A maker of small robots and automation axes needs an AC servo motor with a holding brake and position feedback. It drives a pulley or gearbox directly and must hold a raised arm when power fails. Spares go singly by parcel to integrators, so leads torn in handling, leaks and wrongly fitted plugs come back as returns.

The motor bolts to an 80 mm square servo face: pilot 70 h7, 3 mm high, and four 7 mm holes for M6 on a 90 mm circle, reached with a straight key. Its shaft is 16 h6, ends 40 mm ahead of the face and takes a 5 × 5 × 30 mm key. Short leads end in a six-way latching power plug and a six-way shielded encoder plug, to match the amplifier's cables. The amplifier handles overload.

The maker casts, turns and winds motors. Its press dies free one piece a stroke, and assembly is bench work with hand tools and a small press.

| Need | Target or limit |
|---|---|
| Volume | 20,000 a year |
| Supply and power | 200 V three-phase, 750 W |
| Torque | 2.39 N m rated, 7.16 N m peak |
| Speed | 3,000 rpm rated, 5,000 rpm at most |
| Shaft load | 392 N radial, 5 mm from the tip; 147 N axial |
| Bearing life under that load | 20,000 h at 3,000 rpm |
| Brake, 24 V ± 10% | holds 2.4 N m unpowered; play up to 1.5° |
| Feedback | 13 bits a turn, serial, 5 V |
| Length behind the face | 210 mm |
| Rigid lead outlets | 15 mm beyond the square |
| Mass | 5 kg |
| Surroundings | 0 to 40 °C; IP55 except at the shaft |
| Pull on either lead | 100 N |
| Works cost | €150 |

# The design

**What the axis asks for**

At 3,000 rpm, 750 W is 2.39 N m. The peak is three times that, for short moves. The shaft load sits 48 mm ahead of the front bearing's middle, so that bearing sees more than the 392 N applied. The brake must lift on its lowest voltage with a hot coil, and hold with its poorest lining.

**Fitting the motor between the mounting bolts**

1. *Corner reliefs set the core.* A key must pass along the body to each M6 bolt. Reliefs of 15 × 15 mm with a 7 mm radius leave 38.25 mm from axis to outside. A 75 mm core would leave 0.75 mm of frame there. The core is 72 mm and leaves 2.25 mm.

2. *A slim inner rotor.* The rotor is 34 mm across its magnets and 64 mm long. Rated torque needs a surface shear of 2.39 / (2π × 0.017² × 0.064) ≈ 21 kPa, which is moderate. An outer rotor gives more torque per length, but its spinning shell would need a second housing inside the same bolts.

3. *A divided stator.* Winding twelve teeth through the narrow slots of a one-piece core is slow. Here a star of teeth, joined by 0.5 mm bridges at the bore, takes ready-wound bobbins from outside, and a yoke ring slides over their dovetails. Star and yoke have a die each, since a die frees one piece a stroke. The cost aim favours this: winding time recurs 20,000 times a year, a second die does not.

4. *37 turns of 0.75 mm wire a tooth.* The estimate is 2.6 N m at 4.4 A, or 0.59 N m/A. At 5,000 rpm that means a back-EMF of 0.59 × 524 / 3 ≈ 103 V a phase, 178 V between lines, which leaves 22 V of a 200 V supply for the winding's drop and for cold, stronger magnets. The wire carries 10 A/mm², so epoxy fills the slots and leads heat to the frame.

5. *Two skewed magnet rows.* Eight poles and twelve teeth repeat their torque ripple every 15°. Two equal cores, the second reversed, set the rows 7.5° apart, half a period.

**Where the brake goes**

6. *Ahead of the rear bearing.* With the brake behind it, the bearing span would shrink from 140 mm to about 100 mm. Front bearing load would rise from 392 × 188 / 140 = 526 N to about 580 N, and the brake hub would overhang. The magnet body is screwed to a middle bracket, and everything after it goes on from the rear.

7. *A 6204 in front, a 6202 behind.* The front bearing is fixed between a shaft collar and a circlip, and a retainer clamps its outer ring. The rear one floats under a 60 N wave washer. With 147 + 60 N axial, the front bearing's equivalent load is about 0.56 × 526 + 1.9 × 207 ≈ 690 N. Its 12.8 kN rating then gives about 35,000 h at 3,000 rpm.

8. *Six springs and two friction faces.* Each spring gives about 33 N. At 24.5 mm mean radius the torque is 2 × 0.35 × 198 N × 0.0245 m = 3.4 N m, and 2.9 N m at the lining's least friction of 0.30. One face alone would hold 1.45 N m and fail.

9. *A 0.15 mm air gap.* Ground spacers and armature and a faced disc set it. At 130 °C on 21.6 V the coil should pull about 380 N against 198 N of springs; this estimate needs a test. The inner pole lies 0.03 mm lower, so residual magnetism can't hold the armature off the disc.

**Keeping a 0.1 mm optical gap in a hot motor**

10. *An encoder with its own bearings.* The disc lies about 159 mm behind the fixed bearing. A disc on the motor shaft, read from the aluminium housing, would shift 159 × 80 K × 11.4 × 10⁻⁶ ≈ 0.145 mm and use up the whole gap. So disc and mask share a small housing that rides on a stub in the shaft's tail. A 0.3 mm spring tether stops it turning and follows growth and run-out. 2,048 lines read four times give 8,192 counts, or 13 bits.

**Keeping water out and leads in**

11. *Seal each joint.* Three O-rings of 1.5 mm cord lie in 1.2 mm deep grooves, a 20% squeeze. A flat gasket seals the cover and copper washers the tie bolts. The power outlet lies across two body joints, so its seal has a grommet that closes the wire slot itself.

12. *Low outlets with crimped collars.* The power lead leaves forward, lying down, under a cap 10.8 mm high. A collar on each jacket takes a pull behind a plastic bulkhead or under the cover's wall, so the contacts don't.

**How the pieces are made**

- Flange, middle bracket, brake housing, encoder housing and cover: die-cast A380, then machined at fits, holes and threads. They need draft and even walls. In iron their 0.6 kg would be 1.6 kg and take the motor past 5 kg.
- Frame: 6063 extrusion, so the long tie-bolt holes come with the section.
- Laminations: stamped electrical steel, 128 of each, bonded.
- Shaft: C45, turned, milled and ground.
- Rotor cores, brake body, hub and spacers: pressed and sintered, so keyways, splines and the coil window need no cutting.
- Retainer, armature, fixed plate and tether: stamped.
- Bobbins, dust ring and lead outlets: moulded PBT-GF30.
- Friction disc: hot-pressed phenolic, faced.
- Tie bolts: headed and thread-rolled. Brake springs: coiled. Encoder stub: turned stainless. Boards: FR4.
- Seals: NBR, moulded or die-cut.
- Bought: bearings, magnets, wire, keys, springy washers, O-rings, optics, plugs and screws.

**Order of assembly**

1. Put the wound bobbins on the teeth, slide on the yoke, solder the connection ring, shrink the frame on and pot the winding.
2. Press the cores on the shaft; bond and band the magnets. Fit retainer, front bearing, circlip and flange, then guide the rotor into the stator.
3. Fit the brake magnet and wiring to the bracket. Plug in the phases while it stands off, then turn it half round into place.
4. Add springs, armature, spacers, hub, disc, fixed plate, rear bearing and housing. Tighten four M4 tie bolts.
5. Screw in the encoder, store its angle to the poles, and close cover and outlets. Crimp on the outer plugs last.

For service, loosening the encoder outlet, so that its lead can slide, and the cover's four screws exposes the encoder. The brake lies behind the encoder, housing and rear bearing, so its repair is workshop work.

**Check against the brief**

| Target | Verdict |
|---|---|
| Mounting face and shaft | met: pilot 69.98, shaft 15.99 mm |
| Supply, rated and peak torque | to be tested; estimates are 2.6 and 7.2 N m, so the peak has almost no margin; a shortfall needs more than 13.4 A from the amplifier |
| 5,000 rpm | to be tested; back-EMF between lines is estimated at 178 V, before the winding's own voltage drop; work that out with cold magnets, as a sum past 200 V needs fewer turns |
| Shaft load | met: about 34 MPa of bending at the keyway's inner end, or 100 with a threefold notch effect, against some 250 for C45 in reversed bending; 147 N axial puts 6 MPa on the circlip's groove |
| Bearing life | met by calculation, about 35,000 h; grease life to be tested |
| Brake torque | met: 2.9 N m with the poorest lining, for 2.4 |
| Brake release at 21.6 V | to be tested |
| Brake play | met: 0.76° at the splines and 0.19° at the spacers, 0.95° of 1.5° |
| 13 bits | met: 8,192 counts |
| Serial, 5 V | not shown; the main board's chips, memory included, aren't in the model yet and must be designed |
| Plugs | six ways each, latching and shielded; their fit to the amplifier's cables must be checked |
| Length | met: 189.5 of 210 mm |
| Outlets | met: 10.8 of 15 mm |
| Mass | met: 4.3 of 5 kg |
| IP55, 40 °C, lead pull | to be tested |
| €150 | not costed; outside-wound coils, castings and sintered parts serve it, but prices and bench time at 20,000 a year must be worked out |

Open points and trade-offs:

- The brake is for holding, not stopping. A new one at its widest gap may wear only about 0.09 mm before a hot coil fails to lift it. A power failure in mid-move still makes it stop the arm; the wear per stop must be worked out from the buyer's load, not yet known.
- The encoder board may reach 100 °C, and its plug is rated for 105 °C. This stays open: measure it at full load, and fit a hotter-rated plug and socket if need be.
- There is no temperature sensor, so the winding relies on the amplifier's overload calculation.
- The shaft opening has no seal.

design.py (build123d, millimetres) builds the pieces and their assembly, and ends with product, the parts list, where each made piece names the folder of its shop programs. Its other words: bodies: what moves as one, the first standing still; joins: how the copies of a body hold; joints: a tree, each at 0 in the pose drawn; after: joints that move first; stops: copies that meet at the end of a range; springs: their two ends; cables: drawn only; order: each copy with the way it comes from, and how far; show: about six seconds of the product at work; stands: false if it is held, hung or bolted down; mounted: what a wall, door or bench holds; in_place: wound, tied or threaded where it sits; carries: the load of its use; yearly: how many are made in a year; spec: the ratings, loads, sizes and flows of such a product; drives: what moves each axis; tools: tool points with their payload. Part 1 of 3:

FILE: design.py
"""AC servo motor, 750 W, 200 V, 80 mm flange, with a 24 V holding brake and a 13-bit encoder.

Pieces on the axis are drawn as seen from the rear: z runs rearward and y is up.
A size named S_ is a station, the distance behind the mounting face.
"""
import math

from build123d import *


# ---- Body
SIDE = 80
HALF = SIDE / 2
BODY_L = 189.5
RELIEF, RELIEF_R = 15, 7  # corner reliefs, for a key on the mounting bolts
EDGE_R = 2
NECK_L, FRAME_L, BRACKET_L, HOUSING_L = 15, 90, 6.5, 44.5
SEAL_T, SEAL_FITTED = 1, 0.8  # flat seals, free and squeezed
SQUEEZE = (SEAL_T - SEAL_FITTED) / 2
S_FRAME = NECK_L
S_BRACKET = S_FRAME + FRAME_L
S_HOUSING = S_BRACKET + BRACKET_L
S_GASKET = S_HOUSING + HOUSING_L
S_COVER = S_GASKET + SEAL_FITTED
COVER_L = BODY_L - S_COVER
DRAFT, CORE_DRAFT, MOULD_DRAFT = 0.7, 2, 1
STOCK = 0.6  # on cast faces that are machined
CHAMFER = 0.5
SWING = 58  # a radius that clears the corners
EAR = (19.5, 34.5)  # a screw's place beside a corner relief
EAR_ROOT, EAR_SLOT_W = (11.5, 37), 2.8  # cored slot from there to the wall
EAR_NOTCH_R, EAR_NOTCH_DEEP = 2.9, 4  # in the middle bracket, round each tie bolt

# ---- Dowels, ISO 2338 m6, under the axis: they clock flange, frame, bracket and housing
DOWEL_D, DOWEL_FIT, DOWEL_SLIP = 3, 0.01, 3.1
FLANGE_DOWEL, FLANGE_DOWEL_L = (13.5, -36.4), 8
BRACKET_DOWEL, BRACKET_DOWEL_L = (-14.5, -36.6), 16
DOWEL_DEEP = 5.5

# ---- Threads: pitch, tap drill, clearance hole
THREADS = {2: (0.4, 1.6, 2.2), 2.5: (0.45, 2.05, 2.7), 3: (0.5, 2.5, 3.4), 4: (0.7, 3.3, 4.5)}
DRILL_POINT = 140

# ---- Spigots and their O-rings
FRONT_BORE, CORE_BORE = 71, 72
SPIGOT_L, SPIGOT_PLAY = 5, 0.04
CORD, GROOVE_W, GROOVE_DEEP, GROOVE_AT = 1.5, 2, 1.2, 1.3
TIE_L, TIE_GRIP = 128, 7.5  # M4 tie bolts, tightened to 1.3 N m, as the warm housing stretches them further
TIE_HEAD, TIE_HEAD_H, TIE_KEY, TIE_SOCKET, TIE_SHANK, TIE_ROLLED = 7, 4, 3, 2.2, 3.55, 14
TIE_COUNTERBORE, TIE_WASHER = 7.5, (7, 4.1, 1)  # a copper washer seals each head
TIE_THREAD = 8.5

# ---- Flange: the 80 mm servo face, pilot 70 h7, four holes for M6 on a 90 circle
PLATE_T, PLATE_R = 8, 7
PILOT_D, PILOT_H, PILOT_BORE = 69.98, 3, 66
MOUNT_PCD, MOUNT_D = 90, 7
RECESS_DEEP = 3
BOSS_D, BOSS_H, BOSS_R = 50, 1, 2
SHAFT_HOLE = 20.4
FACE_PCD, FACE_ANGLES, FACE_SCREW_L = 58, (90, 210, 330), 20
FLANGE_POCKET, FLANGE_FLOOR, FACE_BOSS_W = (52.5, 65.5), 6, 7
CLIP_ROOM_D, CLIP_ROOM_Z = 41, 2.5

# ---- Bearings: bore, outside, width, inner ring's outside
FRONT_BEARING = (20, 47, 14, 28.6)  # 6204
REAR_BEARING = (15, 35, 11, 21.4)  # 6202
STUB_BEARING = (6, 12, 4, 8.2)  # MR126
S_FRONT_BEARING = 6
S_RETAINER = S_FRONT_BEARING + FRONT_BEARING[2]
BEARING_PROUD = 0.2  # the retainer clamps the outer ring even at its least width, 13.88
RETAINER_D, RETAINER_BORE, RETAINER_T = 68, 41, 3
CLIP_T, CLIP_GROOVE, CLIP_SLOT = 1.2, 19, 1.3  # DIN 471 for 20
WAVE_D, WAVE_BORE, WAVE_T, WAVE_H = 34.6, 29, 0.4, 1.7

# ---- Frame
FRAME_RAW_BORE, FRAME_VOID = 70, 4.6

# ---- Stator: 12 teeth, 37 turns of 0.75 wire on each, four in series a phase, star connected
TEETH = 12
SHEET, SHEETS = 0.5, 128
STACK_L = SHEET * SHEETS
S_STACK = 30.5
S_STACK_MID = S_STACK + STACK_L / 2
SHRINK_FIT = 0.1  # 0.03 is left at 80 K rise; the potting keys the coils to the frame as well
STATOR_BORE, BRIDGE, BRIDGE_ARC = 35.4, 0.5, 7
TOOTH_W, SHOE_R, YOKE_R = 5.4, 19.2, 31.5
DOVETAIL_NECK, DOVETAIL_TIP, DOVETAIL_H, DOVETAIL_PLAY = 3.6, 4.6, 1.7, 0.02  # the yoke slides on and is bonded
PUNCH_R = 0.25
SLOT_SLOPE = math.tan(math.pi / TEETH)
BOBBIN_WALL, BOBBIN_ROOT, BOBBIN_PLAY, BOBBIN_END, BOBBIN_CORNER = 0.9, 1.05, 0.1, 1.9, 2
STACK_PLAY = 0.5  # in the bobbin, for the scatter of the stack's height
LINER_T, LINER_L, LINER_PLAY = 0.25, STACK_L + 4, 0.05  # slot paper on the yoke: 6 of creepage from winding to iron
BOBBIN_IN, BOBBIN_OUT = SHOE_R + BOBBIN_PLAY, YOKE_R - LINER_T - LINER_PLAY
TUBE_W, TUBE_L = TOOTH_W + 2 * BOBBIN_ROOT + 0.2, STACK_L + 2 * BOBBIN_END + 0.2
BOBBIN_L, BOBBIN_INNER_L = 77, 72
COIL_IN, COIL_OUT = BOBBIN_IN + BOBBIN_ROOT, BOBBIN_OUT - BOBBIN_ROOT
PHASE_GAP = 0.6
WIRE_D, WRAP_L = 0.75, 1.8
TERMINAL, TERMINAL_W, TERMINAL_L = (19.1, 2.5), 0.8, 8  # two square pins in each bobbin take its wire ends
TERMINAL_HOLE, TERMINAL_SUNK = 1.05, 3  # only their corners bite into the round holes
TERMINAL_D = TERMINAL_W * math.sqrt(2)
BLOCK_FROM, BLOCK_W = 17.8, 8
PEG_W, PEG_H, PEG_PLAY = 3, 3.1, 0.15  # the pegs find the ring before the pins do
S_RING = S_STACK_MID + BOBBIN_L / 2
BOARD_T = 1.6
RING_D, RING_BORE, RING_HOLE = 63.6, 22, 1.4
PHASE_SOCKET_AT, PHASE_PITCH = (-7.5, -25.3), 3  # its middle leg; three ways, lying on the ring
PHASE_SOCKET, PHASE_SOCKET_FROM, PHASE_LEG, PHASE_HOLE = (8.5, 9.4, 4.6), 1.9, 0.64, 1.1
PHASE_PLUG, PHASE_PLUG_SUNK = (10, 8.2, 3.2), 5
POTTING_COVER, POTTING_STEP_D, POTTING_STEP_L = 0.3, 64, 1.5

# ---- Rotor: 8 poles in two rows; 2.6 N m on 4.4 A and 7.2 on 13.4 when warm, with 4% of ripple
POLES, ROWS = 8, 2
ROW_L = STACK_L / ROWS
SKEW = 7.5  # between the rows: half a period of the torque ripple
CORE_FLATS, CORE_SEAT, CORE_PRESS = 28, 20, 0.02
CORE_KEY, CORE_KEYWAY = (3, 3, 36, 1.8), 1.4  # DIN 6885: width, height, length, depth in the shaft
SEAT_LEAD, LEAD_PLAY = 4, 0.04  # the end of each keyed seat is a slip fit, so that the keyway finds its key before the press begins
MAGNET_W, ROTOR_D, BAND_T = 11, 34, 0.2

# ---- Brake: six springs of 33 N on two faces at 24.5 mean radius hold 3.4 N m, and 2.9 at the lining's least friction
# At 130 C on 21.6 V the coil pulls with 380 N, and still with 200 N when the gap has worn to 0.27.
WEB_Z, WEB_T, WEB_HOLE = 5.5, 2.5, 21
S_BRAKE = S_BRACKET + WEB_Z + WEB_T
BRAKE_D, BRAKE_BORE, BRAKE_L = 68, 20, 20
BRAKE_SEAT, BRAKE_PILOT_D, BRAKE_PILOT_L = 65, 64.9, 4
WINDOW_IN, WINDOW_OUT, WINDOW_DEEP = 33, 54, 15.5
POLE_STEP = 0.03  # the inner pole is ground below the outer one, within 0.01, so that residual magnetism can't hold the armature off the disc
INNER_POLE_L = BRAKE_L - POLE_STEP
BRAKE_PCD, FIXING_PCD = 61, 48
SPRING_ANGLES = range(0, 360, 60)
SPACER_ANGLES, FIXING_ANGLES = (90, 210, 330), (60, 180, 300)
SPRING_D, SPRING_WIRE, SPRING_COILS, SPRING_FREE, SPRING_POCKET, SPRING_DEEP = 4.8, 0.8, 7, 16.2, 5, 12.5
AIR_GAP = 0.15  # spacers and armature are ground and the disc is faced, which holds it to 0.03
SPRING_L = SPRING_DEEP + AIR_GAP
ARMATURE_T, DISC_T, FIXED_T, GRIND = 4.8, 4, 2.9, 0.1
DISC_D, FIXED_BORE = 53.5, 38
LINING_BORE, LINING_H = 44.5, 0.5
SPACER_D, SPACER_BORE, SPACER_PLAY = 6.2, 3.2, 0.1
SPACER_L = AIR_GAP + ARMATURE_T + DISC_T
S_ARMATURE = S_BRAKE + BRAKE_L + AIR_GAP
S_DISC = S_ARMATURE + ARMATURE_T
S_FIXED = S_DISC + DISC_T
BRAKE_THREAD = 9
FIXING_SCREW_L, PLATE_SCREW_L = 6, 20
SPOOL_PLAY = 0.1
SPOOL_IN, SPOOL_OUT = WINDOW_IN / 2 + SPOOL_PLAY, WINDOW_OUT / 2 - SPOOL_PLAY
SPOOL_L = WINDOW_DEEP - 0.4
BRAKE_LEAD_R, BRAKE_LEAD_ANGLE, BRAKE_LEAD_HOLE, WEB_LEAD_HOLE = (WINDOW_IN + WINDOW_OUT) / 4, 150, 8, 9
CROSSOVER_W, RAIL_H = 2.2, 1  # a slot in the spool's cheek brings both wire ends out, between the rails that carry the socket
BRAKE_SOCKET, BRAKE_PITCH, BRAKE_LEG_D, BRAKE_TAIL_D = (4.5, 6, 5), 2, 0.6, 0.5
BRAKE_PLUG, BRAKE_PLUG_SUNK = (3.3, 4.8, 5), 3.5
HUB_L, HUB_SEAT, HUB_PRESS, HUB_CHAMFER = 8.5, 16, 0.02, 0.3
SHIM_D, SHIM_T = 21, 0.5  # DIN 988
SPLINES, SPLINE_ROOT, SPLINE_TIP, SPLINE_W, SPLINE_PLAY = 8, 28, 32, 5.4, 0.1  # with the spacers' play, one degree of backlash
HUB_KEY, HUB_KEYWAY = (4, 4, 8, 2.5), 1.8
S_HUB = S_DISC + LINING_H
S_SHIM = S_HUB + HUB_L
S_REAR_BEARING = S_SHIM + SHIM_T
S_WAVE = S_REAR_BEARING + REAR_BEARING[2]

# ---- Wiring room in the middle bracket
WIRE_SLOT_W, WIRE_SLOT_L = 4.4, 8.4
LEAD_CORE_D, WIRE_PITCH, WIRE_ROW = 1.4, 2.1, 1  # the power lead's six cores pass the slot in two rows
GUARD_D, GUARD_GAP = 25, 1.2  # a collar keeps the cores off the shaft
S_CAP = S_BRACKET + BRACKET_L / 2
EARTH_R, EARTH_ANGLE, EARTH_BOSS_D, EARTH_BOSS_H, EARTH_SCREW_L = 26, 225, 8, 2.5, 5
TAG_T, TAG_EYE, EARTH_WASHER = 0.3, 10.5, (6, 3.2, 0.4)
S_EARTH = S_BRACKET + WEB_Z - EARTH_BOSS_H

# ---- Brake housing
HOUSING_WALL = 2.5
COVER_PILOT_D, COVER_PILOT_H = 69, 2.5
REAR_BOSS_D, LIP_HOLE, LIP_T = 42, 27, 2
RIB_T, RIB_H, RIBS = 2.5, 6, 6
EAR_CORE, EAR_CORE_D, EAR_CORE_DEEP = (20.5, 35.5), 5.4, 30  # leaves 2.3 of wall behind the O-ring
COVER_SCREW_L, COVER_THREAD = 30, 7

# ---- Shaft: 16 h6 x 40 with a 5 x 5 x 30 key, DIN 6885
SHAFT_D, SHAFT_OUT = 15.99, 40
SHOULDER_D, SHOULDER_OUT = 19.8, 3.5
KEY = (5, 5, 30, 3)  # width, height, length, depth in the shaft
KEYWAY_L = 32.5
KEY_GRIP, KEY_SLIP = 0.03, 0.03  # keyways are P9 in the shaft, and slide on the key in hub and cores
KEY_ANGLE = 240
CENTRE_HOLE_D, CENTRE_HOLE_ANGLE = 2.5, 60
COLLAR_D, WAIST_D, TAIL_D, BEARING_FIT = 26, 18, 12, 0.01
S_TAIL = S_WAVE + 2.5
TAIL_BORE_DEEP, TAIL_MOUTH, TAIL_THREAD = 6, 7.5, 6  # takes the encoder's stub shaft; its 60 degree mouth is the centre for grinding

# ---- Encoder: it rides on the shaft's tail, and a spring tether keeps it from turning and keeps the housing's heat from it
TETHER_R, TETHER_W, TETHER_T, TETHER_EYE, TETHER_BOSS_H, TETHER_SCREW_L = 30, 2, 0.3, 6.5, 3.5, 5
TETHER_ANGLE = 45  # of the two eyes on the brake housing; the encoder's lie between them
S_TETHER = S_GASKET + COVER_PILOT_H + TETHER_BOSS_H
S_ENCODER = S_TETHER + TETHER_T
S_STUB, STUB_L, STUB_BORE, CENTRE_SCREW_L, CENTRE_WAY = S_TAIL - TAIL_BORE_DEEP, 25, 3.2, 30, 6.5
ENCODER_D, ENCODER_WALL, ENCODER_DECK, DECK_T, DECK_RIM = 53, 2.5, 9.5, 2.5, 1
ENCODER_EAR_W, ENCODER_EAR_T = 7, 5
STUB_BOSS_D, STUB_LIP_D, STUB_LIP_T = 17, 10, 1
BOND_GAP = 0.02  # the small bearings slide in, and are bonded under preload
STUB_SEAT = STUB_BEARING[1] + BOND_GAP
STUB_SPACER = (11.9, 10, 0.3)  # between their outer rings, so that the inner rings have room to be pressed toward each other
STUB_PITCH = STUB_BEARING[2] + STUB_SPACER[2]
S_DECK = S_ENCODER + ENCODER_DECK
S_STUB_BEARING = S_DECK - STUB_BEARING[2] - STUB_PITCH
STUB_FLANGE_D, STUB_FLANGE_T, STUB_PILOT_D = 16, 2, 8
MASK, MASK_GAP, LIGHT_HOLE = (8, 6.5, 0.5), 0.1, 5  # the mask lies on the turned deck, two line pitches from the disc
GAP_SHIM_T = 0.2  # picked in steps of 0.02 to set that gap
S_CODE_DISC = S_DECK + MASK[2] + MASK_GAP
CODE_DISC_D, CODE_DISC_T, CODE_DISC_PLAY, TRACK_R = 36, 1, 0.04, 15.5
DUST_RING_D, DUST_RING_WALL, DUST_RING_H, DUST_RING_PLAY = 50, 1.5, 9.5, 0.3
DUST_RING_TOP = DUST_RING_D + 2 * DUST_RING_H * math.tan(math.radians(MOULD_DRAFT))
POST_D, POST_HOLE, POST_THREAD, BOARD_SCREW_L = 5.8, 2.8, 5.5, 16
BRIDGE_W, BRIDGE_T, SEAT_D, SEAT_H = 3, 1.5, 7.8, 4.5
LED_D, LED_FLANGE_D, LED_FLANGE_T, LED_CAN, LED_L, LED_PITCH, LED_HOLE = 4.7, 5.4, 1, 4.5, 6, 2.54, 0.7  # TO-46, with a collimating lens
LED_TAB, LED_TAB_ANGLE, TAB_NOTCH_W = (1, 1, 0.3), 225, 1.5  # the TO-46's tab, beside the cathode: beyond the flange, wide, thick
LED_STANDOFF = 0.5  # the metal can is one of its poles, so it stands clear of the board's lands and tracks
LED_SUNK = LED_STANDOFF + LED_FLANGE_T
S_MAIN_BOARD = S_DECK + DUST_RING_H
DETECTOR_BOARD_W, DETECTOR_BOARD_TOP, DETECTOR_BOARD_R = 23, -9.6, 23.1
DETECTOR_SCREWS, DETECTOR_SCREW_L, STANDOFF_D, STANDOFF_H = [(-8.5, -13), (8.5, -13)], 5, 4.6, 2
DETECTOR = (3.9, 4.9, 1.5)
S_DETECTOR = S_DECK - DECK_T - STANDOFF_H  # its board hangs under the deck, where a driver reaches the screws
LINK_Y, LINK_PINS, LINK_PITCH, LINK_HOLE = -20.9, 8, 1.27, 0.65
LINK_NETS = ["+3V3", "A", "B", "Z", "U", "V", "W", "GND"]
LINK_WINDOW = (12, 2.6)
SOCKET_Y, SOCKET, SOCKET_WALL, SOCKET_PITCH = 20, (9.8, 6.1, 2), 0.3, 1.5  # Molex Pico-Lock, four ways

# ---- Encoder cover
COVER_WALL, COVER_EDGE_R, COVER_PLAY = 2.5, 1.2, 0.4
SCREW_POCKET_R, SCREW_POCKET_DEEP = 4, 9
COVER_BAY = (-22.5, 14)  # the room along each face
OUTLET_PAD, OUTLET_RIB = (6.5, 13.5), (5, 8.8)  # the ribs under the outlet's screws
COVER_CORE_DRAFT = 1.5
GASKET_INSET = 0.1

# ---- Power cap
CAP_W, CAP_FRONT, CAP_REAR, CAP_H = 21, 19, 7.5, 10
CAP_EAVE, CAP_ROOF_W = 7.5, 12
CAP_SLOPE_FROM, CAP_SLOPE_TO = 3, 6
CAP_SCREW_X, CAP_SEAT, CAP_SCALLOP, CAP_SCREW_L = 7, 6.5, 6, 12
BLIND_THREAD = 5.5  # under cap and outlet, so that no water follows a screw in
CAP_WALL, CAP_ROOF_T, CAP_BOSS_D = 2, 1.6, 8
CAP_SKIRT, SEAL_INSET = 0.8, 1  # a skirt round the seal stands on the body, so that the cap can't rock
GRIP_L, GRIP_ROOM, BULKHEAD_T = 4, 0.6, 1.4
GROMMET_L, GROMMET_SQUEEZE, CORE_PINCH = 8, 0.15, 0.1  # lines and seals the wire slot itself, whatever creeps along the body's joints
GRIP_SIDE, GRIP_TOP, LEAD_PINCH = 0.5, 0.1, 0.3  # the rubber round each lead is squeezed by a tenth to a fifth
POWER_LEAD_D, POWER_LEAD_H = 6.2, 5.2
POWER_COLLAR = (7.8, 3.5)  # crimped on the jacket, behind the cap's bulkhead

# ---- Encoder outlet
OUTLET_L, OUTLET_W, OUTLET_H, OUTLET_R = 28, 11, 6.5, 3
OUTLET_Z, OUTLET_SCREW_X, OUTLET_SCREW_L = 6, 9.8, 12
ENCODER_LEAD_D = 5
BUSH_FOOT, BUSH_TOP, BUSH_H = 8.2, 7.2, 4
OUTLET_POCKET_X, OUTLET_POCKET = 6.1, (7, 1.5, 4.5)
COVER_LEAD_HOLE, ENCODER_COLLAR = 5.3, (7, 3)  # the collar is crimped on the jacket, under the cover's wall

# ---- Label
LABEL_W, LABEL_L, LABEL_T, LABEL_R, S_LABEL = 34, 20, 0.1, 1, 49

POWER_PITCH, POWER_BODY, POWER_FLANGE, SILO_D, SILO_L = 6.35, (20, 13.5, 15), (27, 14, 2), 5.7, 12
LATCH_W, LATCH_L, LATCH_T, LATCH_H = 11, 19, 1.2, 9
PLUG_EAR_SLOT = (2, 1.5)
POWER_PLUG_AT, POWER_PLUG_TURN = (49, -62.5, LATCH_H), -44
ENCODER_PLUG_H, ENCODER_PLUG_L, SHELL = 11, 35, (10.5, 5.5, 12)
ENCODER_PLUG_AT, ENCODER_PLUG_TURN = (53.5, -33, ENCODER_PLUG_H / 2), -64
SHELL_SUNK = 3

FROM_BASE = (Align.CENTER, Align.CENTER, Align.MIN)
FROM_TOP = (Align.CENTER, Align.CENTER, Align.MAX)


# ---------------------------------------------------------------- shared sketches and patterns

def turned_by(point, angle):
    c, s = math.cos(math.radians(angle)), math.sin(math.radians(angle))
    return (point[0] * c - point[1] * s, point[0] * s + point[1] * c, *point[2:])


def on_circle(diameter, angles):
    return [turned_by((diameter / 2, 0), a) for a in angles]


def lean(height, draft=DRAFT):
    return height * math.tan(math.radians(draft))


QUARTERS = range(0, 360, 90)
TOOTH_ANGLES = range(0, 360, 360 // TEETH)
COVER_SCREWS = [turned_by(EAR, a) for a in QUARTERS]
TIE_BOLTS = [turned_by((-EAR[0], EAR[1]), a) for a in QUARTERS]
MOUNT_HOLES = on_circle(MOUNT_PCD, [a + 45 for a in QUARTERS])
FACE_SCREWS = on_circle(FACE_PCD, FACE_ANGLES)
SPRINGS = on_circle(BRAKE_PCD, SPRING_ANGLES)
SPACERS = on_circle(BRAKE_PCD, SPACER_ANGLES)
FIXINGS = on_circle(FIXING_PCD, FIXING_ANGLES)
BRAKE_LEAD_AT, EARTH_AT = turned_by((BRAKE_LEAD_R, 0), BRAKE_LEAD_ANGLE), turned_by((EARTH_R, 0), EARTH_ANGLE)
BRAKE_LEGS = [(0, BRAKE_LEAD_R + side * BRAKE_PITCH / 2) for side in (-1, 1)]
TETHER_EYES = on_circle(2 * TETHER_R, [TETHER_ANGLE + a for a in QUARTERS])
ENCODER_SCREWS, TETHER_SCREWS = TETHER_EYES[0::2], TETHER_EYES[1::2]
POSTS = [turned_by((TRACK_R, TRACK_R), a) for a in QUARTERS]
CAP_SCREWS = [(-CAP_SCREW_X, 0), (CAP_SCREW_X, 0)]
OUTLET_SCREWS = [(-OUTLET_SCREW_X, 0), (OUTLET_SCREW_X, 0)]
COIL_ENDS = [[turned_by((TERMINAL[0], side * TERMINAL[1]), a) for side in (-1, 1)] for a in TOOTH_ANGLES]
PHASE_PADS = [(PHASE_SOCKET_AT[0], PHASE_SOCKET_AT[1] + way * PHASE_PITCH) for way in (1, 0, -1)]
WIRE_HOLES = [(column * WIRE_PITCH, row * WIRE_ROW) for column in (-1, 0, 1) for row in (-1, 1)]
LINK = [((k - (LINK_PINS - 1) / 2) * LINK_PITCH, LINK_Y) for k in range(LINK_PINS)]
LED_LEGS = [(side * LED_PITCH / 2, -TRACK_R) for side in (-1, 1)]


def outline(points, plane=Plane.XY):
    """A closed sketch through (x, y) or (x, y, corner radius) points."""
    with BuildSketch(plane) as sketch:
        Polygon(*[p[:2] for p in points])
        for radius in sorted({p[2] for p in points if len(p) > 2}):
            corners = [p[:2] for p in points if p[2:] == (radius,)]
            fillet([v for v in sketch.vertices() if any(math.dist((v.X, v.Y), c) < 1e-4 for c in corners)], radius)
    return sketch.sketch


def half_section(points):
    """The (r, z) profile of a round feature."""
    return outline(points, Plane.XZ)


def body_corners(inset=0):
    """The square with its four corner reliefs."""
    out, step = HALF - inset, HALF - RELIEF - inset
    quarter = [(out, step, EDGE_R - inset), (step, step, RELIEF_R + inset), (step, out, EDGE_R - inset)]
    return [turned_by(p, a) for a in QUARTERS for p in quarter]


def spigot(bore, root, way, length=SPIGOT_L):
    """A spigot with its O-ring groove, from the root to the tip."""
    r = (bore - SPIGOT_PLAY) / 2
    floor = bore / 2 - GROOVE_DEEP
    steps = [(r, 0), (r, GROOVE_AT), (floor, GROOVE_AT), (floor, GROOVE_AT + GROOVE_W), (r, GROOVE_AT + GROOVE_W), (r, length - CHAMFER), (r - CHAMFER, length)]
    return [(x, root + way * z) for x, z in steps]


def drill_depth(size, thread):
    return thread + 3 * THREADS[size][0]


def tapped_hole(size, thread):
    """A blind tapped hole that runs from z = 0 down, with the drill's point."""
    r, deep = THREADS[size][1] / 2, drill_depth(size, thread)
    point = r / math.tan(math.radians(DRILL_POINT / 2))
    with BuildPart() as hole:
        revolve(half_section([(0, 0), (size / 2, 0), (size / 2, -thread), (r, -thread), (r, -deep), (0, -deep - point)]), Axis.Z)
    return hole.part


def dowel_hole(diameter):
    """A blind hole that runs from z = 0 down, with the drill's point."""
    point = diameter / 2 / math.tan(math.radians(DRILL_POINT / 2))
    with BuildPart() as hole:
        revolve(half_section([(0, 0), (diameter / 2, 0), (diameter / 2, -DOWEL_DEEP), (0, -DOWEL_DEEP - point)]), Axis.Z)
    return hole.part


def cored_holes(points, diameter, mouth, end):
    """The die's tapered pins."""
    with BuildPart() as pins:
        with BuildSketch(Plane.XY.offset(mouth)):
            with Locations(*points):
                Circle(diameter / 2)
        extrude(amount=end - mouth, taper=1.5)
    return pins.part


def ear_pockets(ends, diameter, mouth, end):
    """Slots that the die leaves in the four ears, to keep their walls even."""
    with BuildPart() as pockets:
        with BuildSketch(Plane.XY.offset(mouth)):
            for angle in QUARTERS:
                a, b = (Vector(turned_by(p, angle)) for p in ends)
                SlotCenterPoint((a + b) / 2, b, diameter)
        extrude(amount=end - mouth, taper=1.5)
    return pockets.part


def ring(outside, bore, length):
    with BuildPart() as part:
        Cylinder(outside / 2, length, align=FROM_BASE)
        Hole(bore / 2)
    return part.part


# ---------------------------------------------------------------- housing

FLANGE_END = S_RETAINER - BEARING_PROUD
FLANGE_FRONT = [(PILOT_BORE / 2 - 1, -PILOT_H), (PILOT_D / 2 - 0.3, -PILOT_H), (PILOT_D / 2, -PILOT_H + 0.3), (PILOT_D / 2, 0), (SWING, 0)]
FLANGE_SPIGOT = spigot(FRONT_BORE, NECK_L, 1, FLANGE_END - NECK_L)
FLANGE_SEAT = [(FRONT_BEARING[1] / 2 + CHAMFER, FLANGE_END), (FRONT_BEARING[1] / 2, FLANGE_END - CHAMFER), (FRONT_BEARING[1] / 2, S_FRONT_BEARING), (SHAFT_HOLE / 2, S_FRONT_BEARING)]


def flange_casting():
    with BuildPart() as casting:
        with BuildSketch(Plane.XY.offset(-STOCK)):
            RectangleRounded(SIDE, SIDE, PLATE_R)
        extrude(amount=PLATE_T + STOCK, taper=DRAFT)
        extrude(outline(body_corners(), Plane.XY.offset(-STOCK)), NECK_L + 2 * STOCK, taper=DRAFT)
        with BuildSketch(Plane.XY.offset(NECK_L + STOCK)):
            Circle(FRONT_BORE / 2 + STOCK)
        extrude(amount=SPIGOT_L, taper=CORE_DRAFT)
        with BuildSketch(Plane.XY.offset(-STOCK)):
            Circle(PILOT_D / 2 + STOCK)
        extrude(amount=-PILOT_H, taper=CORE_DRAFT)
        # front recess round the bearing boss
        mouth, rear = -PILOT_H - STOCK, NECK_L + SPIGOT_L + STOCK
        revolve(half_section([(0, mouth), (PILOT_BORE / 2 + 0.2, mouth), (PILOT_BORE / 2 - 0.2, RECESS_DEEP, 0.8), (BOSS_D / 2 + 0.2, RECESS_DEEP, 0.8),
                              (BOSS_D / 2 - 0.2, -BOSS_H, BOSS_R), (0, -BOSS_H)]), Axis.Z, mode=Mode.SUBTRACT)
        # cored bearing seat, room for the circlip and shaft hole
        seat, hole, shoulder = FRONT_BEARING[1] / 2 - STOCK, SHAFT_HOLE / 2 - STOCK, S_FRONT_BEARING + STOCK
        revolve(half_section([(0, rear), (seat + 0.3, rear), (seat - 0.2, shoulder, 0.8), (CLIP_ROOM_D / 2, shoulder), (CLIP_ROOM_D / 2 - 0.3, CLIP_ROOM_Z, 1),
                              (hole + 0.2, CLIP_ROOM_Z), (hole, -BOSS_H), (0, -BOSS_H)]), Axis.Z, mode=Mode.SUBTRACT)
        # ring pocket between hub and spigot, bridged at each retainer screw
        inner, outer, taper = FLANGE_POCKET[0] / 2, FLANGE_POCKET[1] / 2, lean(rear - FLANGE_FLOOR, CORE_DRAFT)
        revolve(half_section([(inner, rear), (outer, rear), (outer - taper, FLANGE_FLOOR, 1), (inner + taper, FLANGE_FLOOR, 1)]), Axis.Z, mode=Mode.SUBTRACT)
        with BuildSketch(Plane.XY.offset(FLANGE_FLOOR - 0.5)):
            with PolarLocations((inner + outer) / 2, len(FACE_ANGLES), FACE_ANGLES[0]):
                Rectangle(outer - inner + 2, FACE_BOSS_W)
        extrude(amount=rear - FLANGE_FLOOR + 0.5, taper=1.5)
        add(cored_holes(FACE_SCREWS, 3.2, rear, FLANGE_FLOOR + 1), mode=Mode.SUBTRACT)
        add(cored_holes(MOUNT_HOLES, MOUNT_D - STOCK, PLATE_T, -STOCK), mode=Mode.SUBTRACT)
        add(cored_holes(TIE_BOLTS, 3, NECK_L + STOCK, 6), mode=Mode.SUBTRACT)
        add(cored_holes(COVER_SCREWS, 6, NECK_L + STOCK, 2), mode=Mode.SUBTRACT)
        add(ear_pockets((EAR_ROOT, EAR), EAR_SLOT_W, NECK_L + STOCK, 2.5), mode=Mode.SUBTRACT)
        add(cored_holes([turned_by(FLANGE_DOWEL, a) for a in QUARTERS[1:]], 3.2, NECK_L + STOCK, 2.5), mode=Mode.SUBTRACT)
        add(cored_holes([FLANGE_DOWEL], DOWEL_D - 0.4, NECK_L + STOCK, 3.5), mode=Mode.SUBTRACT)
    return casting.part


def make_flange():
    with BuildPart() as flange:
        add(flange_casting())
        revolve(half_section([(SHAFT_HOLE / 2, -PILOT_H), *FLANGE_FRONT, (SWING, NECK_L), *FLANGE_SPIGOT, *FLANGE_SEAT]), Axis.Z, mode=Mode.INTERSECT)
        with Locations(*MOUNT_HOLES):
            Hole(MOUNT_D / 2)
        with Locations(*FACE_SCREWS):
            Hole(THREADS[3][2] / 2)
        with Locations(*[(x, y, NECK_L) for x, y in TIE_BOLTS]):
            add(tapped_hole(4, TIE_THREAD), mode=Mode.SUBTRACT)
        with Locations((*FLANGE_DOWEL, NECK_L)):
            add(dowel_hole(DOWEL_D), mode=Mode.SUBTRACT)
    return flange.part


FRAME_SHOULDER = S_STACK - S_FRAME
LEAD_IN = (0.3, 0.8)  # for the O-rings
FRAME_BORE = [(CORE_BORE / 2 + LEAD_IN[0], FRAME_L), (CORE_BORE / 2, FRAME_L - LEAD_IN[1]), (CORE_BORE / 2, FRAME_SHOULDER), (FRONT_BORE / 2, FRAME_SHOULDER),
              (FRONT_BORE / 2, LEAD_IN[1]), (FRONT_BORE / 2 + LEAD_IN[0], 0)]


def make_frame():
    with BuildPart() as frame:
        extrude(outline(body_corners()), FRAME_L)
        with Locations(*TIE_BOLTS, *COVER_SCREWS):
            Hole(FRAME_VOID / 2)  # extruded voids, four of them for the tie bolts
        revolve(half_section([(0, FRAME_L), *FRAME_BORE, (0, 0)]), Axis.Z, mode=Mode.SUBTRACT)
        with Locations(Location((*FLANGE_DOWEL, 0), (180, 0, 0)), (*BRACKET_DOWEL, FRAME_L)):
            add(dowel_hole(DOWEL_SLIP), mode=Mode.SUBTRACT)
    return frame.part


BRACKET_FRONT = spigot(CORE_BORE, 0, -1)
BRACKET_REAR = spigot(CORE_BORE, BRACKET_L, 1)
BRACKET_END = BRACKET_L + SPIGOT_L
BRACKET_SEAT = [(BRAKE_SEAT / 2 + CHAMFER, BRACKET_END), (BRAKE_SEAT / 2, BRACKET_END - CHAMFER), (BRAKE_SEAT / 2, WEB_Z + WEB_T)]


def bracket_casting():
    with BuildPart() as casting:
        extrude(outline(body_corners(), Plane.XY.offset(-STOCK)), BRACKET_L + 2 * STOCK, taper=DRAFT)
        for root, way in ((-STOCK, -1), (BRACKET_L + STOCK, 1)):
            with BuildSketch(Plane.XY.offset(root)):
                Circle(CORE_BORE / 2 + STOCK)
            extrude(amount=way * SPIGOT_L, taper=CORE_DRAFT)
        # a notch in each ear that a tie bolt passes, in a pinwheel
        with BuildSketch(Plane.XY.offset(BRACKET_L + STOCK)):
            for angle in QUARTERS:
                with Locations(Rot(0, 0, angle) * Pos(EAR_NOTCH_R - EAR[0], EAR[1] - EAR_NOTCH_R)):
                    RectangleRounded(RELIEF, RELIEF, EAR_NOTCH_R, align=(Align.MAX, Align.MIN))
        extrude(amount=-EAR_NOTCH_DEEP - STOCK, taper=CORE_DRAFT, mode=Mode.SUBTRACT)
        # wiring room and guard collar in front of the web, brake seat behind it
        front, rear, seat = -SPIGOT_L - STOCK, BRACKET_END + STOCK, WEB_Z + WEB_T + STOCK
        guard = S_RING + BOARD_T + GUARD_GAP - S_BRACKET
        revolve(half_section([(0, front), (BRAKE_SEAT / 2 + 0.3, front), (BRAKE_SEAT / 2 - 0.2, WEB_Z, 0.8), (GUARD_D / 2 + 0.3, WEB_Z, 0.8), (GUARD_D / 2, guard, 0.5),
                              (WEB_HOLE / 2 + 0.3, guard, 0.5), (WEB_HOLE / 2, seat), (BRAKE_SEAT / 2 - STOCK, seat, 0.8), (BRAKE_SEAT / 2 - STOCK + 0.2, rear), (0, rear)]),
                Axis.Z, mode=Mode.SUBTRACT)
        with BuildSketch(Plane.XY.offset(WEB_Z)):
            with Locations(EARTH_AT):
                Circle(EARTH_BOSS_D / 2)
        extrude(amount=-EARTH_BOSS_H, taper=5)
        add(cored_holes(TIE_BOLTS + COVER_SCREWS, 4, BRACKET_L + STOCK, -STOCK), mode=Mode.SUBTRACT)
    return casting.part


def make_middle_bracket():
    with BuildPart() as bracket:
        add(bracket_casting())
        revolve(half_section([(0, -SPIGOT_L), *BRACKET_FRONT[::-1], (SWING, 0), (SWING, BRACKET_L), *BRACKET_REAR, *BRACKET_SEAT, (0, WEB_Z + WEB_T)]), Axis.Z, mode=Mode.INTERSECT)
        with Locations(*TIE_BOLTS):
            Hole(THREADS[4][2] / 2)
        with Locations(*FIXINGS):
            Hole(THREADS[3][2] / 2)
        with Locations(BRAKE_LEAD_AT):
            Hole(WEB_LEAD_HOLE / 2)
        with Locations(BRACKET_DOWEL):
            Hole(DOWEL_D / 2)
        with Locations(EARTH_AT):
            Hole(3 / 2)
        # wire slot and the cap's two blind threads, from the top
        top = Plane((0, HALF, BRACKET_L / 2), (1, 0, 0), (0, 1, 0))
        with BuildSketch(top):
            SlotOverall(WIRE_SLOT_L, WIRE_SLOT_W)
        extrude(amount=BRAKE_SEAT / 2 - HALF - 2, mode=Mode.SUBTRACT)
        with Locations(*[Location(top) * Pos(*p) for p in CAP_SCREWS]):
            add(tapped_hole(3, BLIND_THREAD), mode=Mode.SUBTRACT)
    return bracket.part


HOUSING_FLOOR = HOUSING_L - HOUSING_WALL
HOUSING_DECK = HOUSING_L + COVER_PILOT_H
REAR_SEAT_FROM, REAR_SEAT_TO = S_REAR_BEARING - S_HOUSING, S_WAVE + WAVE_H - S_HOUSING
HOUSING_END = REAR_SEAT_TO + LIP_T
HOUSING_MOUTH = [(CORE_BORE / 2 + LEAD_IN[0], 0), (CORE_BORE / 2, LEAD_IN[1]), (CORE_BORE / 2, SPIGOT_L + 0.5), (CORE_BORE / 2 - 1.5, SPIGOT_L + 2)]
HOUSING_SEAT = [(REAR_BEARING[1] / 2 + CHAMFER, REAR_SEAT_FROM), (REAR_BEARING[1] / 2, REAR_SEAT_FROM + CHAMFER), (REAR_BEARING[1] / 2, REAR_SEAT_TO), (LIP_HOLE / 2 - 1, REAR_SEAT_TO)]
HOUSING_REAR = [(COVER_PILOT_D / 2 - CHAMFER, HOUSING_DECK), (COVER_PILOT_D / 2, HOUSING_DECK - CHAMFER), (COVER_PILOT_D / 2, HOUSING_L), (SWING, HOUSING_L)]
TIE_SEAT = S_FRAME - TIE_GRIP + TIE_L - TIE_WASHER[2] - S_HOUSING


def housing_casting():
    with BuildPart() as casting:
        extrude(outline(body_corners(), Plane.XY.offset(-STOCK)), HOUSING_L + 2 * STOCK, taper=DRAFT)
        # the cover's pilot, the end of the bearing boss and two bosses for the encoder's tether
        with BuildSketch(Plane.XY.offset(HOUSING_L + STOCK)):
            Circle(COVER_PILOT_D / 2 + STOCK)
        extrude(amount=COVER_PILOT_H - STOCK, taper=CORE_DRAFT)
        with BuildSketch(Plane.XY.offset(HOUSING_DECK)):
            Circle(REAR_BOSS_D / 2)
        extrude(amount=HOUSING_END - HOUSING_DECK, taper=CORE_DRAFT)
        with BuildSketch(Plane.XY.offset(HOUSING_DECK)):
            with Locations(*ENCODER_SCREWS):
                Circle(TETHER_EYE / 2)
        extrude(amount=TETHER_BOSS_H, taper=CORE_DRAFT)
        # brake room, bearing boss and lip
        mouth, seat, lip = CORE_BORE / 2 - STOCK, REAR_BEARING[1] / 2 - STOCK, REAR_SEAT_TO - STOCK
        revolve(half_section([(0, -STOCK), (mouth, -STOCK), (mouth - 1, HOUSING_FLOOR, 1.5), (REAR_BOSS_D / 2 + 0.5, HOUSING_FLOOR, 1.5), (REAR_BOSS_D / 2, REAR_SEAT_FROM, 0.8),
                              (seat + 0.3, REAR_SEAT_FROM), (seat - 0.2, lip, 0.8), (LIP_HOLE / 2 + 0.2, lip), (LIP_HOLE / 2, HOUSING_END), (0, HOUSING_END)]), Axis.Z, mode=Mode.SUBTRACT)
        with BuildSketch(Plane.XY.offset(HOUSING_FLOOR + 0.5)):
            with PolarLocations((mouth + REAR_BOSS_D / 2) / 2, RIBS):
                Rectangle(mouth - REAR_BOSS_D / 2 + 2, RIB_T)  # ribs
        extrude(amount=-RIB_H, taper=3)
        add(cored_holes(TIE_BOLTS, 4.2, -STOCK, 20), mode=Mode.SUBTRACT)
        add(cored_holes(TIE_BOLTS, TIE_COUNTERBORE - STOCK, HOUSING_L + STOCK, TIE_SEAT + STOCK), mode=Mode.SUBTRACT)
        add(cored_holes([turned_by(EAR_CORE, a) for a in QUARTERS], EAR_CORE_D, -STOCK, EAR_CORE_DEEP), mode=Mode.SUBTRACT)
        add(cored_holes(COVER_SCREWS, 2.3, HOUSING_L + STOCK, 36.5), mode=Mode.SUBTRACT)
    return casting.part


def make_brake_housing():
    with BuildPart() as housing:
        add(housing_casting())
        revolve(half_section([(SWING, 0), *HOUSING_MOUTH, *HOUSING_SEAT, (LIP_HOLE / 2 - 1, HOUSING_END + 1), (HOUSING_REAR[0][0], HOUSING_END + 1), *HOUSING_REAR]),
                Axis.Z, mode=Mode.INTERSECT)
        with Locations(*[(x, y, HOUSING_L) for x, y in TIE_BOLTS]):
            CounterBoreHole(THREADS[4][2] / 2, TIE_COUNTERBORE / 2, HOUSING_L - TIE_SEAT)
        with Locations(*[(x, y, HOUSING_L) for x, y in COVER_SCREWS]):
            add(tapped_hole(3, COVER_THREAD), mode=Mode.SUBTRACT)
        with Locations(*ENCODER_SCREWS):
            Hole(3 / 2)
        with Locations(Location((*BRACKET_DOWEL, 0), (180, 0, 0))):
            add(dowel_hole(DOWEL_SLIP), mode=Mode.SUBTRACT)
    return housing.part


TIE_BLANK = [(0, -TIE_L), (TIE_SHANK / 2 - 0.3, -TIE_L), (TIE_SHANK / 2, 0.3 - TIE_L), (TIE_SHANK / 2, -0.2), (TIE_SHANK / 2 + 0.2, 0), (TIE_HEAD / 2 - 0.2, 0), (TIE_HEAD / 2, 0.2),
             (TIE_HEAD / 2, TIE_HEAD_H - 0.4), (TIE_HEAD / 2 - 0.4, TIE_HEAD_H), (0, TIE_HEAD_H)]


def make_tie_bolt():
    """M4 socket bolt with its shank at the rolling diameter."""
    with BuildPart() as bolt:
        revolve(half_section(TIE_BLANK), Axis.Z)
        revolve(half_section([(0, -TIE_L), (TIE_SHANK / 2 - 0.3, -TIE_L), (4 / 2, 0.5 - TIE_L), (4 / 2, TIE_ROLLED - TIE_L), (0, TIE_ROLLED - TIE_L)]), Axis.Z)
        with BuildSketch(Plane.XY.offset(TIE_HEAD_H)):
            RegularPolygon(TIE_KEY / 2, 6, major_radius=False)
        extrude(amount=-TIE_SOCKET, mode=Mode.SUBTRACT)
    return bolt.part


# The outlet stands on the cover's drafted top face.
OUTLET_ON_COVER = Plane((0, HALF - lean(OUTLET_Z), OUTLET_Z), (-1, 0, 0), (0, math.cos(math.radians(DRAFT)), math.sin(math.radians(DRAFT))))
COVER_SEAT = COVER_L - SCREW_POCKET_DEEP


def cover_room():
    """The round pilot with a bay along each face."""
    deep, reach = COVER_L - COVER_WALL, HALF - COVER_WALL
    with BuildPart() as room:
        with BuildSketch():
            Circle((COVER_PILOT_D + COVER_PLAY) / 2)
        extrude(amount=deep, taper=COVER_CORE_DRAFT)
        for angle in QUARTERS:
            for x0, x1 in [COVER_BAY] if angle else [(COVER_BAY[0], -OUTLET_PAD[1]), (-OUTLET_PAD[0], OUTLET_PAD[0])]:
                with BuildSketch():
                    with Locations(Rot(0, 0, angle) * Pos((x0 + x1) / 2, reach / 2)):
                        RectangleRounded(x1 - x0, reach, 2)
                extrude(amount=deep, taper=COVER_CORE_DRAFT)
        with BuildSketch(Plane.XY.offset(COVER_PILOT_H)):
            with Locations(*[(x, HALF) for x, _ in OUTLET_SCREWS]):
                RectangleRounded(OUTLET_RIB[0], 2 * OUTLET_RIB[1], 1.5)
        extrude(amount=deep, taper=-1, mode=Mode.SUBTRACT)
    return room.part


def cover_casting():
    with BuildPart() as casting:
        extrude(outline(body_corners()), COVER_L, taper=DRAFT)
        fillet(casting.faces().sort_by(Axis.Z)[-1].edges(), COVER_EDGE_R)
        # a pocket for each screw's head, in a pinwheel
        reach = 2 * RELIEF
        with BuildSketch(Plane.XY.offset(COVER_L)):
            for angle in QUARTERS:
                with Locations(Rot(0, 0, angle) * Pos(EAR[0] - SCREW_POCKET_R + reach / 2, EAR[1] - SCREW_POCKET_R + reach / 2)):
                    RectangleRounded(reach, reach, SCREW_POCKET_R)
        extrude(amount=-SCREW_POCKET_DEEP, taper=CORE_DRAFT, mode=Mode.SUBTRACT)
        add(cover_room(), mode=Mode.SUBTRACT)
        add(cored_holes(COVER_SCREWS, 3.2, 0, 11), mode=Mode.SUBTRACT)
        add(cored_holes(COVER_SCREWS, 3.2, COVER_SEAT, COVER_SEAT - 10), mode=Mode.SUBTRACT)
    return casting.part


def make_encoder_cover():
    with BuildPart() as cover:
        add(cover_casting())
        with Locations(*COVER_SCREWS):
            Hole(THREADS[3][2] / 2)
        with BuildSketch(OUTLET_ON_COVER):
            Circle(COVER_LEAD_HOLE / 2)
        extrude(amount=2 * COVER_WALL, both=True, mode=Mode.SUBTRACT)
        with Locations(*[Location(OUTLET_ON_COVER) * Pos(*p) for p in OUTLET_SCREWS]):
            add(tapped_hole(3, BLIND_THREAD), mode=Mode.SUBTRACT)
    return cover.part


def make_cover_gasket():
    with BuildPart() as gasket:
        extrude(outline(body_corners(GASKET_INSET)), SEAL_T)
        Hole((COVER_PILOT_D + COVER_PLAY) / 2)
        with Locations(*COVER_SCREWS):
            Hole(THREADS[3][2] / 2)
    return gasket.part


LABEL = [(x * LABEL_W / 2, y * LABEL_L / 2, LABEL_R) for x, y in ((1, 1), (-1, 1), (-1, -1), (1, -1))]


def make_label():
    with BuildPart() as label:
        extrude(outline(LABEL), LABEL_T)
    return label.part


# ---------------------------------------------------------------- lead outlets: z is up, y runs rearward

def cap_block(wall, rise=0):
    """The cap's roofed block, less a wall all round."""
    x, eave, top = CAP_W / 2 - wall, CAP_EAVE - wall / 2 + rise, CAP_H - wall + rise
    front, rear, side = wall - CAP_FRONT, CAP_REAR - wall, lean(CAP_H, MOULD_DRAFT)
    roof = CAP_ROOF_W / 2 - wall / 3
    with BuildPart() as block:
        extrude(outline([(-x, 0), (x, 0), (x - side, eave, 0.8), (roof, top, 0.8), (-roof, top, 0.8), (side - x, eave, 0.8)], Plane.XZ), CAP_FRONT, both=True)
        extrude(outline([(front, 0), (rear, 0), (rear - side, CAP_SLOPE_TO - wall / 2, 0.8), (CAP_SLOPE_FROM - wall / 2 - 1, top + 1), (front + side, top + 1)], Plane.YZ), CAP_W, both=True, mode=Mode.INTERSECT)
    return block.part


GRIP_FRONT = CAP_WALL + GRIP_ROOM - CAP_FRONT
BULKHEAD_REAR = GRIP_FRONT + GRIP_L + GRIP_ROOM + BULKHEAD_T
CAP_MIDDLE, CAP_L = (0, (CAP_REAR - CAP_FRONT) / 2), CAP_FRONT + CAP_REAR


def cap_room():
    """The cap's inside, with its two screw bosses, its bulkhead and the lead's way, which is open at the bottom."""
    with BuildPart() as room:
        add(cap_block(CAP_WALL, CAP_WALL - CAP_ROOF_T))
        with BuildSketch():
            for x, y in CAP_SCREWS:
                with Locations((x + math.copysign(CAP_BOSS_D / 2, x), y)):
                    SlotOverall(2 * CAP_BOSS_D, CAP_BOSS_D)
        extrude(amount=CAP_H, taper=-MOULD_DRAFT, mode=Mode.SUBTRACT)
        with BuildSketch():
            with Locations((0, BULKHEAD_REAR - BULKHEAD_T / 2)):
                Rectangle(CAP_W, BULKHEAD_T)
        extrude(amount=CAP_H, taper=-MOULD_DRAFT / 2, mode=Mode.SUBTRACT)
        with BuildSketch():
            with Locations(CAP_MIDDLE):
                Rectangle(CAP_W - 2 * CAP_SKIRT, CAP_L - 2 * CAP_SKIRT)
        extrude(amount=-SEAL_FITTED)
        r, top = POWER_LEAD_D / 2 + 0.05, POWER_LEAD_H + POWER_LEAD_D / 2 + 0.05 - SEAL_FITTED
        way = [(-r - 0.15, -SEAL_FITTED), (r + 0.15, -SEAL_FITTED), (r, top, r - 0.01), (-r, top, r - 0.01)]
        extrude(outline(way, Plane.XZ.offset(CAP_FRONT)), -CAP_FRONT - BULKHEAD_REAR - 1)
    return room.part


def make_power_cap():
    with BuildPart() as cap:
        add(cap_block(0))
        with Locations(CAP_MIDDLE):
            Box(CAP_W, CAP_L, SEAL_FITTED, align=FROM_TOP)
        add(cap_room(), mode=Mode.SUBTRACT)
        with BuildSketch(Plane.XY.offset(CAP_SEAT)):
            for x, y in CAP_SCREWS:
                with Locations((x + math.copysign(CAP_SCALLOP / 2, x), y)):
                    SlotOverall(2 * CAP_SCALLOP, CAP_SCALLOP)
        extrude(amount=CAP_H, taper=-MOULD_DRAFT, mode=Mode.SUBTRACT)
        with BuildSketch():
            with Locations(*CAP_SCREWS):
                Circle(THREADS[3][2] / 2)
        extrude(amount=CAP_H, taper=MOULD_DRAFT / 2, mode=Mode.SUBTRACT)
    return cap.part

def make_cap_seal():
    """A flat seal with a block that the cap squeezes round the lead, and a grommet for the six cores."""
    with BuildPart() as seal:
        with BuildSketch():
            with Locations(CAP_MIDDLE):
                RectangleRounded(CAP_W - 2 * SEAL_INSET, CAP_L - 2 * SEAL_INSET, 0.5)
        extrude(amount=SEAL_T)
        with BuildSketch():
            SlotOverall(WIRE_SLOT_L + 2 * GROMMET_SQUEEZE, WIRE_SLOT_W + 2 * GROMMET_SQUEEZE)
        extrude(amount=-GROMMET_L)
        chamfer(seal.faces().sort_by(Axis.Z)[0].edges(), 2 * GROMMET_SQUEEZE)
        with Locations(*WIRE_HOLES):
            Hole((LEAD_CORE_D - CORE_PINCH) / 2)
        with Locations(*CAP_SCREWS):
            Hole(THREADS[3][2] / 2)
        rim = SEAL_T - SQUEEZE
        x, roof = CAP_W / 2 - CAP_WALL + GRIP_SIDE, CAP_ROOF_W / 2 - CAP_WALL / 3 + GRIP_SIDE
        eave, top = rim + CAP_EAVE + CAP_WALL / 2 - CAP_ROOF_T + GRIP_TOP, rim + CAP_H - CAP_ROOF_T + GRIP_TOP
        extrude(outline([(-x, SEAL_T), (x, SEAL_T), (x - 0.15, eave, 0.8), (roof, top, 0.8), (-roof, top, 0.8), (0.15 - x, eave, 0.8)], Plane.XZ.offset(-GRIP_FRONT)), -GRIP_L)
        with BuildSketch(Plane.XZ):
            with Locations((0, POWER_LEAD_H + SQUEEZE)):
                Circle((POWER_LEAD_D - LEAD_PINCH) / 2)
        extrude(amount=CAP_FRONT, mode=Mode.SUBTRACT)
    return seal.part


def make_collar(size, lead_d):
    """Takes a pull on the lead; it is crimped into the jacket."""
    return ring(size[0], lead_d - LEAD_PINCH, size[1])


def make_encoder_outlet():
    with BuildPart() as outlet:
        with BuildSketch():
            RectangleRounded(OUTLET_L, OUTLET_W, OUTLET_R)
        extrude(amount=OUTLET_H, taper=MOULD_DRAFT)
        fillet(outlet.faces().sort_by(Axis.Z)[-1].edges(), 0.8)
        # a cone that squeezes the seal's bush on the lead, and a flared mouth
        r = ENCODER_LEAD_D / 2 + 0.3
        revolve(half_section([(0, 0), (BUSH_FOOT / 2 - SQUEEZE, 0), (BUSH_TOP / 2 - SQUEEZE, BUSH_H), (r, BUSH_H), (r + 1, OUTLET_H), (0, OUTLET_H)]), Axis.Z, mode=Mode.SUBTRACT)
        with BuildSketch():
            with Locations(*OUTLET_SCREWS):
                Circle(THREADS[3][2] / 2)
        extrude(amount=OUTLET_H, taper=MOULD_DRAFT / 2, mode=Mode.SUBTRACT)
        with BuildSketch():
            with GridLocations(2 * OUTLET_POCKET_X, 0, 2, 1):
                SlotOverall(*OUTLET_POCKET[:2], rotation=90)  # keeps the walls even
        extrude(amount=OUTLET_POCKET[2], taper=MOULD_DRAFT, mode=Mode.SUBTRACT)
    return outlet.part


def make_outlet_seal():
    """A flat seal with a conical bush round the lead."""
    with BuildPart() as seal:
        with BuildSketch():
            RectangleRounded(OUTLET_L, OUTLET_W, OUTLET_R)
        extrude(amount=SEAL_T)
        with Locations((0, 0, SEAL_T)):
            Cone(BUSH_FOOT / 2, BUSH_TOP / 2, BUSH_H, align=FROM_BASE)
        Hole((ENCODER_LEAD_D - LEAD_PINCH) / 2)
        with Locations(*OUTLET_SCREWS):
            Hole(THREADS[3][2] / 2)
    return seal.part


# ---------------------------------------------------------------- stator

def dovetail(play=0):
    neck, tip = DOVETAIL_NECK / 2 + play, DOVETAIL_TIP / 2 + play
    return [(YOKE_R, -neck, PUNCH_R), (YOKE_R + DOVETAIL_H + play, -tip, PUNCH_R), (YOKE_R + DOVETAIL_H + play, tip, PUNCH_R), (YOKE_R, neck, PUNCH_R)]


TOOTH = [(SHOE_R, -TOOTH_W / 2, PUNCH_R), (YOKE_R, -TOOTH_W / 2, PUNCH_R), *dovetail(), (YOKE_R, TOOTH_W / 2, PUNCH_R), (SHOE_R, TOOTH_W / 2, PUNCH_R),
         *[turned_by((STATOR_BORE / 2 + BRIDGE, 0, PUNCH_R), 180 / TEETH + side * BRIDGE_ARC / 2) for side in (-1, 1)]]
TOOTH_STAR = [turned_by(p, a) for a in TOOTH_ANGLES for p in TOOTH]
YOKE_INSIDE = [turned_by(p, a) for a in TOOTH_ANGLES for p in [*dovetail(DOVETAIL_PLAY), (YOKE_R, YOKE_R * SLOT_SLOPE, PUNCH_R)]]


def make_tooth_lamination():
    """Twelve teeth that hang together by thin bridges at the bore."""
    with BuildPart() as lamination:
        extrude(outline(TOOTH_STAR), SHEET)
        Hole(STATOR_BORE / 2)
    return lamination.part


def make_yoke_lamination():
    with BuildPart() as lamination:
        Cylinder((CORE_BORE + SHRINK_FIT) / 2, SHEET, align=FROM_BASE)
        extrude(outline(YOKE_INSIDE), SHEET, mode=Mode.SUBTRACT)
    return lamination.part


BLOCK_TOP = BOBBIN_INNER_L / 2
BOBBIN_FLANGES = ((BOBBIN_IN, 1, BOBBIN_INNER_L), (BOBBIN_OUT, -1, BOBBIN_L))


def flange_half_width(face, way):
    return min(face, face + way * BOBBIN_ROOT) * SLOT_SLOPE - 0.15


def terminal_block():
    """It lies on the inner flange, over the end of the stack."""
    with BuildPart() as block:
        with Locations((BLOCK_FROM, 0, BLOCK_TOP)):
            Box(BOBBIN_IN + BOBBIN_WALL - BLOCK_FROM, BLOCK_W, BLOCK_TOP - (STACK_L + STACK_PLAY) / 2, align=(Align.MIN, Align.CENTER, Align.MAX))
    return block.part


def bobbin_body():
    """Tube and two flanges; x is radial, and the middle of the stack is at z = 0."""
    with BuildPart() as body:
        with BuildSketch(Plane.YZ.offset(BOBBIN_IN)):
            RectangleRounded(TUBE_W, TUBE_L, BOBBIN_CORNER)
        extrude(amount=BOBBIN_OUT - BOBBIN_IN)
        for face, way, length in BOBBIN_FLANGES:
            half = flange_half_width(face, way)
            with BuildPart() as flange:
                with BuildSketch(Plane.YZ.offset(face)):
                    RectangleRounded(2 * half, length, half - 2.5)
                extrude(amount=way * BOBBIN_ROOT)
                if way < 0:  # the outer flange carries the peg
                    peg = [(PEG_W / 2, length / 2), (PEG_W / 2, length / 2 + PEG_H - 1), (PEG_W / 2 - 0.8, length / 2 + PEG_H)]
                    extrude(outline(peg + [(-y, z) for y, z in peg[::-1]], Plane.YZ.offset(face)), -BOBBIN_ROOT)
                tip, root = face + way * BOBBIN_WALL, face + way * BOBBIN_ROOT
                extrude(outline([(face, -half), (tip, -half), (root, 0), (tip, half), (face, half)]), length, both=True, mode=Mode.INTERSECT)
        add(terminal_block())
    return body.part


def bobbin_window():
    with BuildPart() as window:
        with BuildSketch(Plane.YZ.offset(BOBBIN_IN)):
            Rectangle(TOOTH_W + 2 * BOBBIN_PLAY, STACK_L + STACK_PLAY)
        extrude(amount=BOBBIN_OUT - BOBBIN_IN, taper=-0.6)
    return window.part


def make_bobbin():
    with BuildPart() as bobbin:
        add(bobbin_body())
        add(bobbin_window(), mode=Mode.SUBTRACT)
        with Locations(*[(x, y, BLOCK_TOP) for x, y in COIL_ENDS[0]]):
            Hole(TERMINAL_HOLE / 2, TERMINAL_SUNK)
    return bobbin.part


def make_terminal():
    with BuildPart() as pin:
        Box(TERMINAL_W, TERMINAL_W, TERMINAL_L, align=FROM_BASE)
        chamfer(pin.edges().filter_by(Axis.Z, reverse=True), 0.2)
    return pin.part


def across_slot(points):
    """Points on one side of a slot's middle, and their mirror images on the other."""
    return points + [turned_by((x, -y), 360 / TEETH) for x, y in points[::-1] if y < x * SLOT_SLOPE - 1e-6]


def make_slot_liner():
    """A creased strip that covers the yoke from tooth to tooth."""
    edge, inner = TOOTH_W / 2 + 0.2, YOKE_R - LINER_T
    back, face = (across_slot([(x, edge), (x, x * SLOT_SLOPE)]) for x in (YOKE_R, inner))
    with BuildPart() as liner:
        extrude(outline(back + face[::-1]), LINER_L / 2, both=True)
    return liner.part


def coil_body():
    """The winding fills its half of each slot."""
    with BuildPart() as body:
        for x in (COIL_IN, COIL_OUT):
            build = x * SLOT_SLOPE - PHASE_GAP / 2 - TUBE_W / 2
            with BuildSketch(Plane.YZ.offset(x)):
                RectangleRounded(TUBE_W + 2 * build, TUBE_L + 2 * build, BOBBIN_CORNER + build)
        loft(ruled=True)
    return body.part


def coil_ends():
    """Each end is wrapped round its pin, and dip-soldered."""
    with BuildPart() as ends:
        with Locations(*[(x, y, BLOCK_TOP) for x, y in COIL_ENDS[0]]):
            Cylinder(TERMINAL_D / 2 + WIRE_D, WRAP_L, align=FROM_BASE)
        with BuildSketch(Plane.YZ.offset(TERMINAL[0])):
            with Locations(*[(y, BLOCK_TOP + WRAP_L / 2) for _, y in COIL_ENDS[0]]):
                Circle(WIRE_D / 2)
        extrude(amount=COIL_OUT - TERMINAL[0] - 1)
    return ends.part


def make_coil():
    with BuildPart() as coil:
        add(coil_body())
        with BuildSketch(Plane.YZ):
            RectangleRounded(TUBE_W, TUBE_L, BOBBIN_CORNER)
        extrude(amount=YOKE_R, mode=Mode.SUBTRACT)
        add(coil_ends())
        with Locations(*COIL_ENDS[0]):
            Hole(TERMINAL_D / 2 + 0.02)
    return coil.part
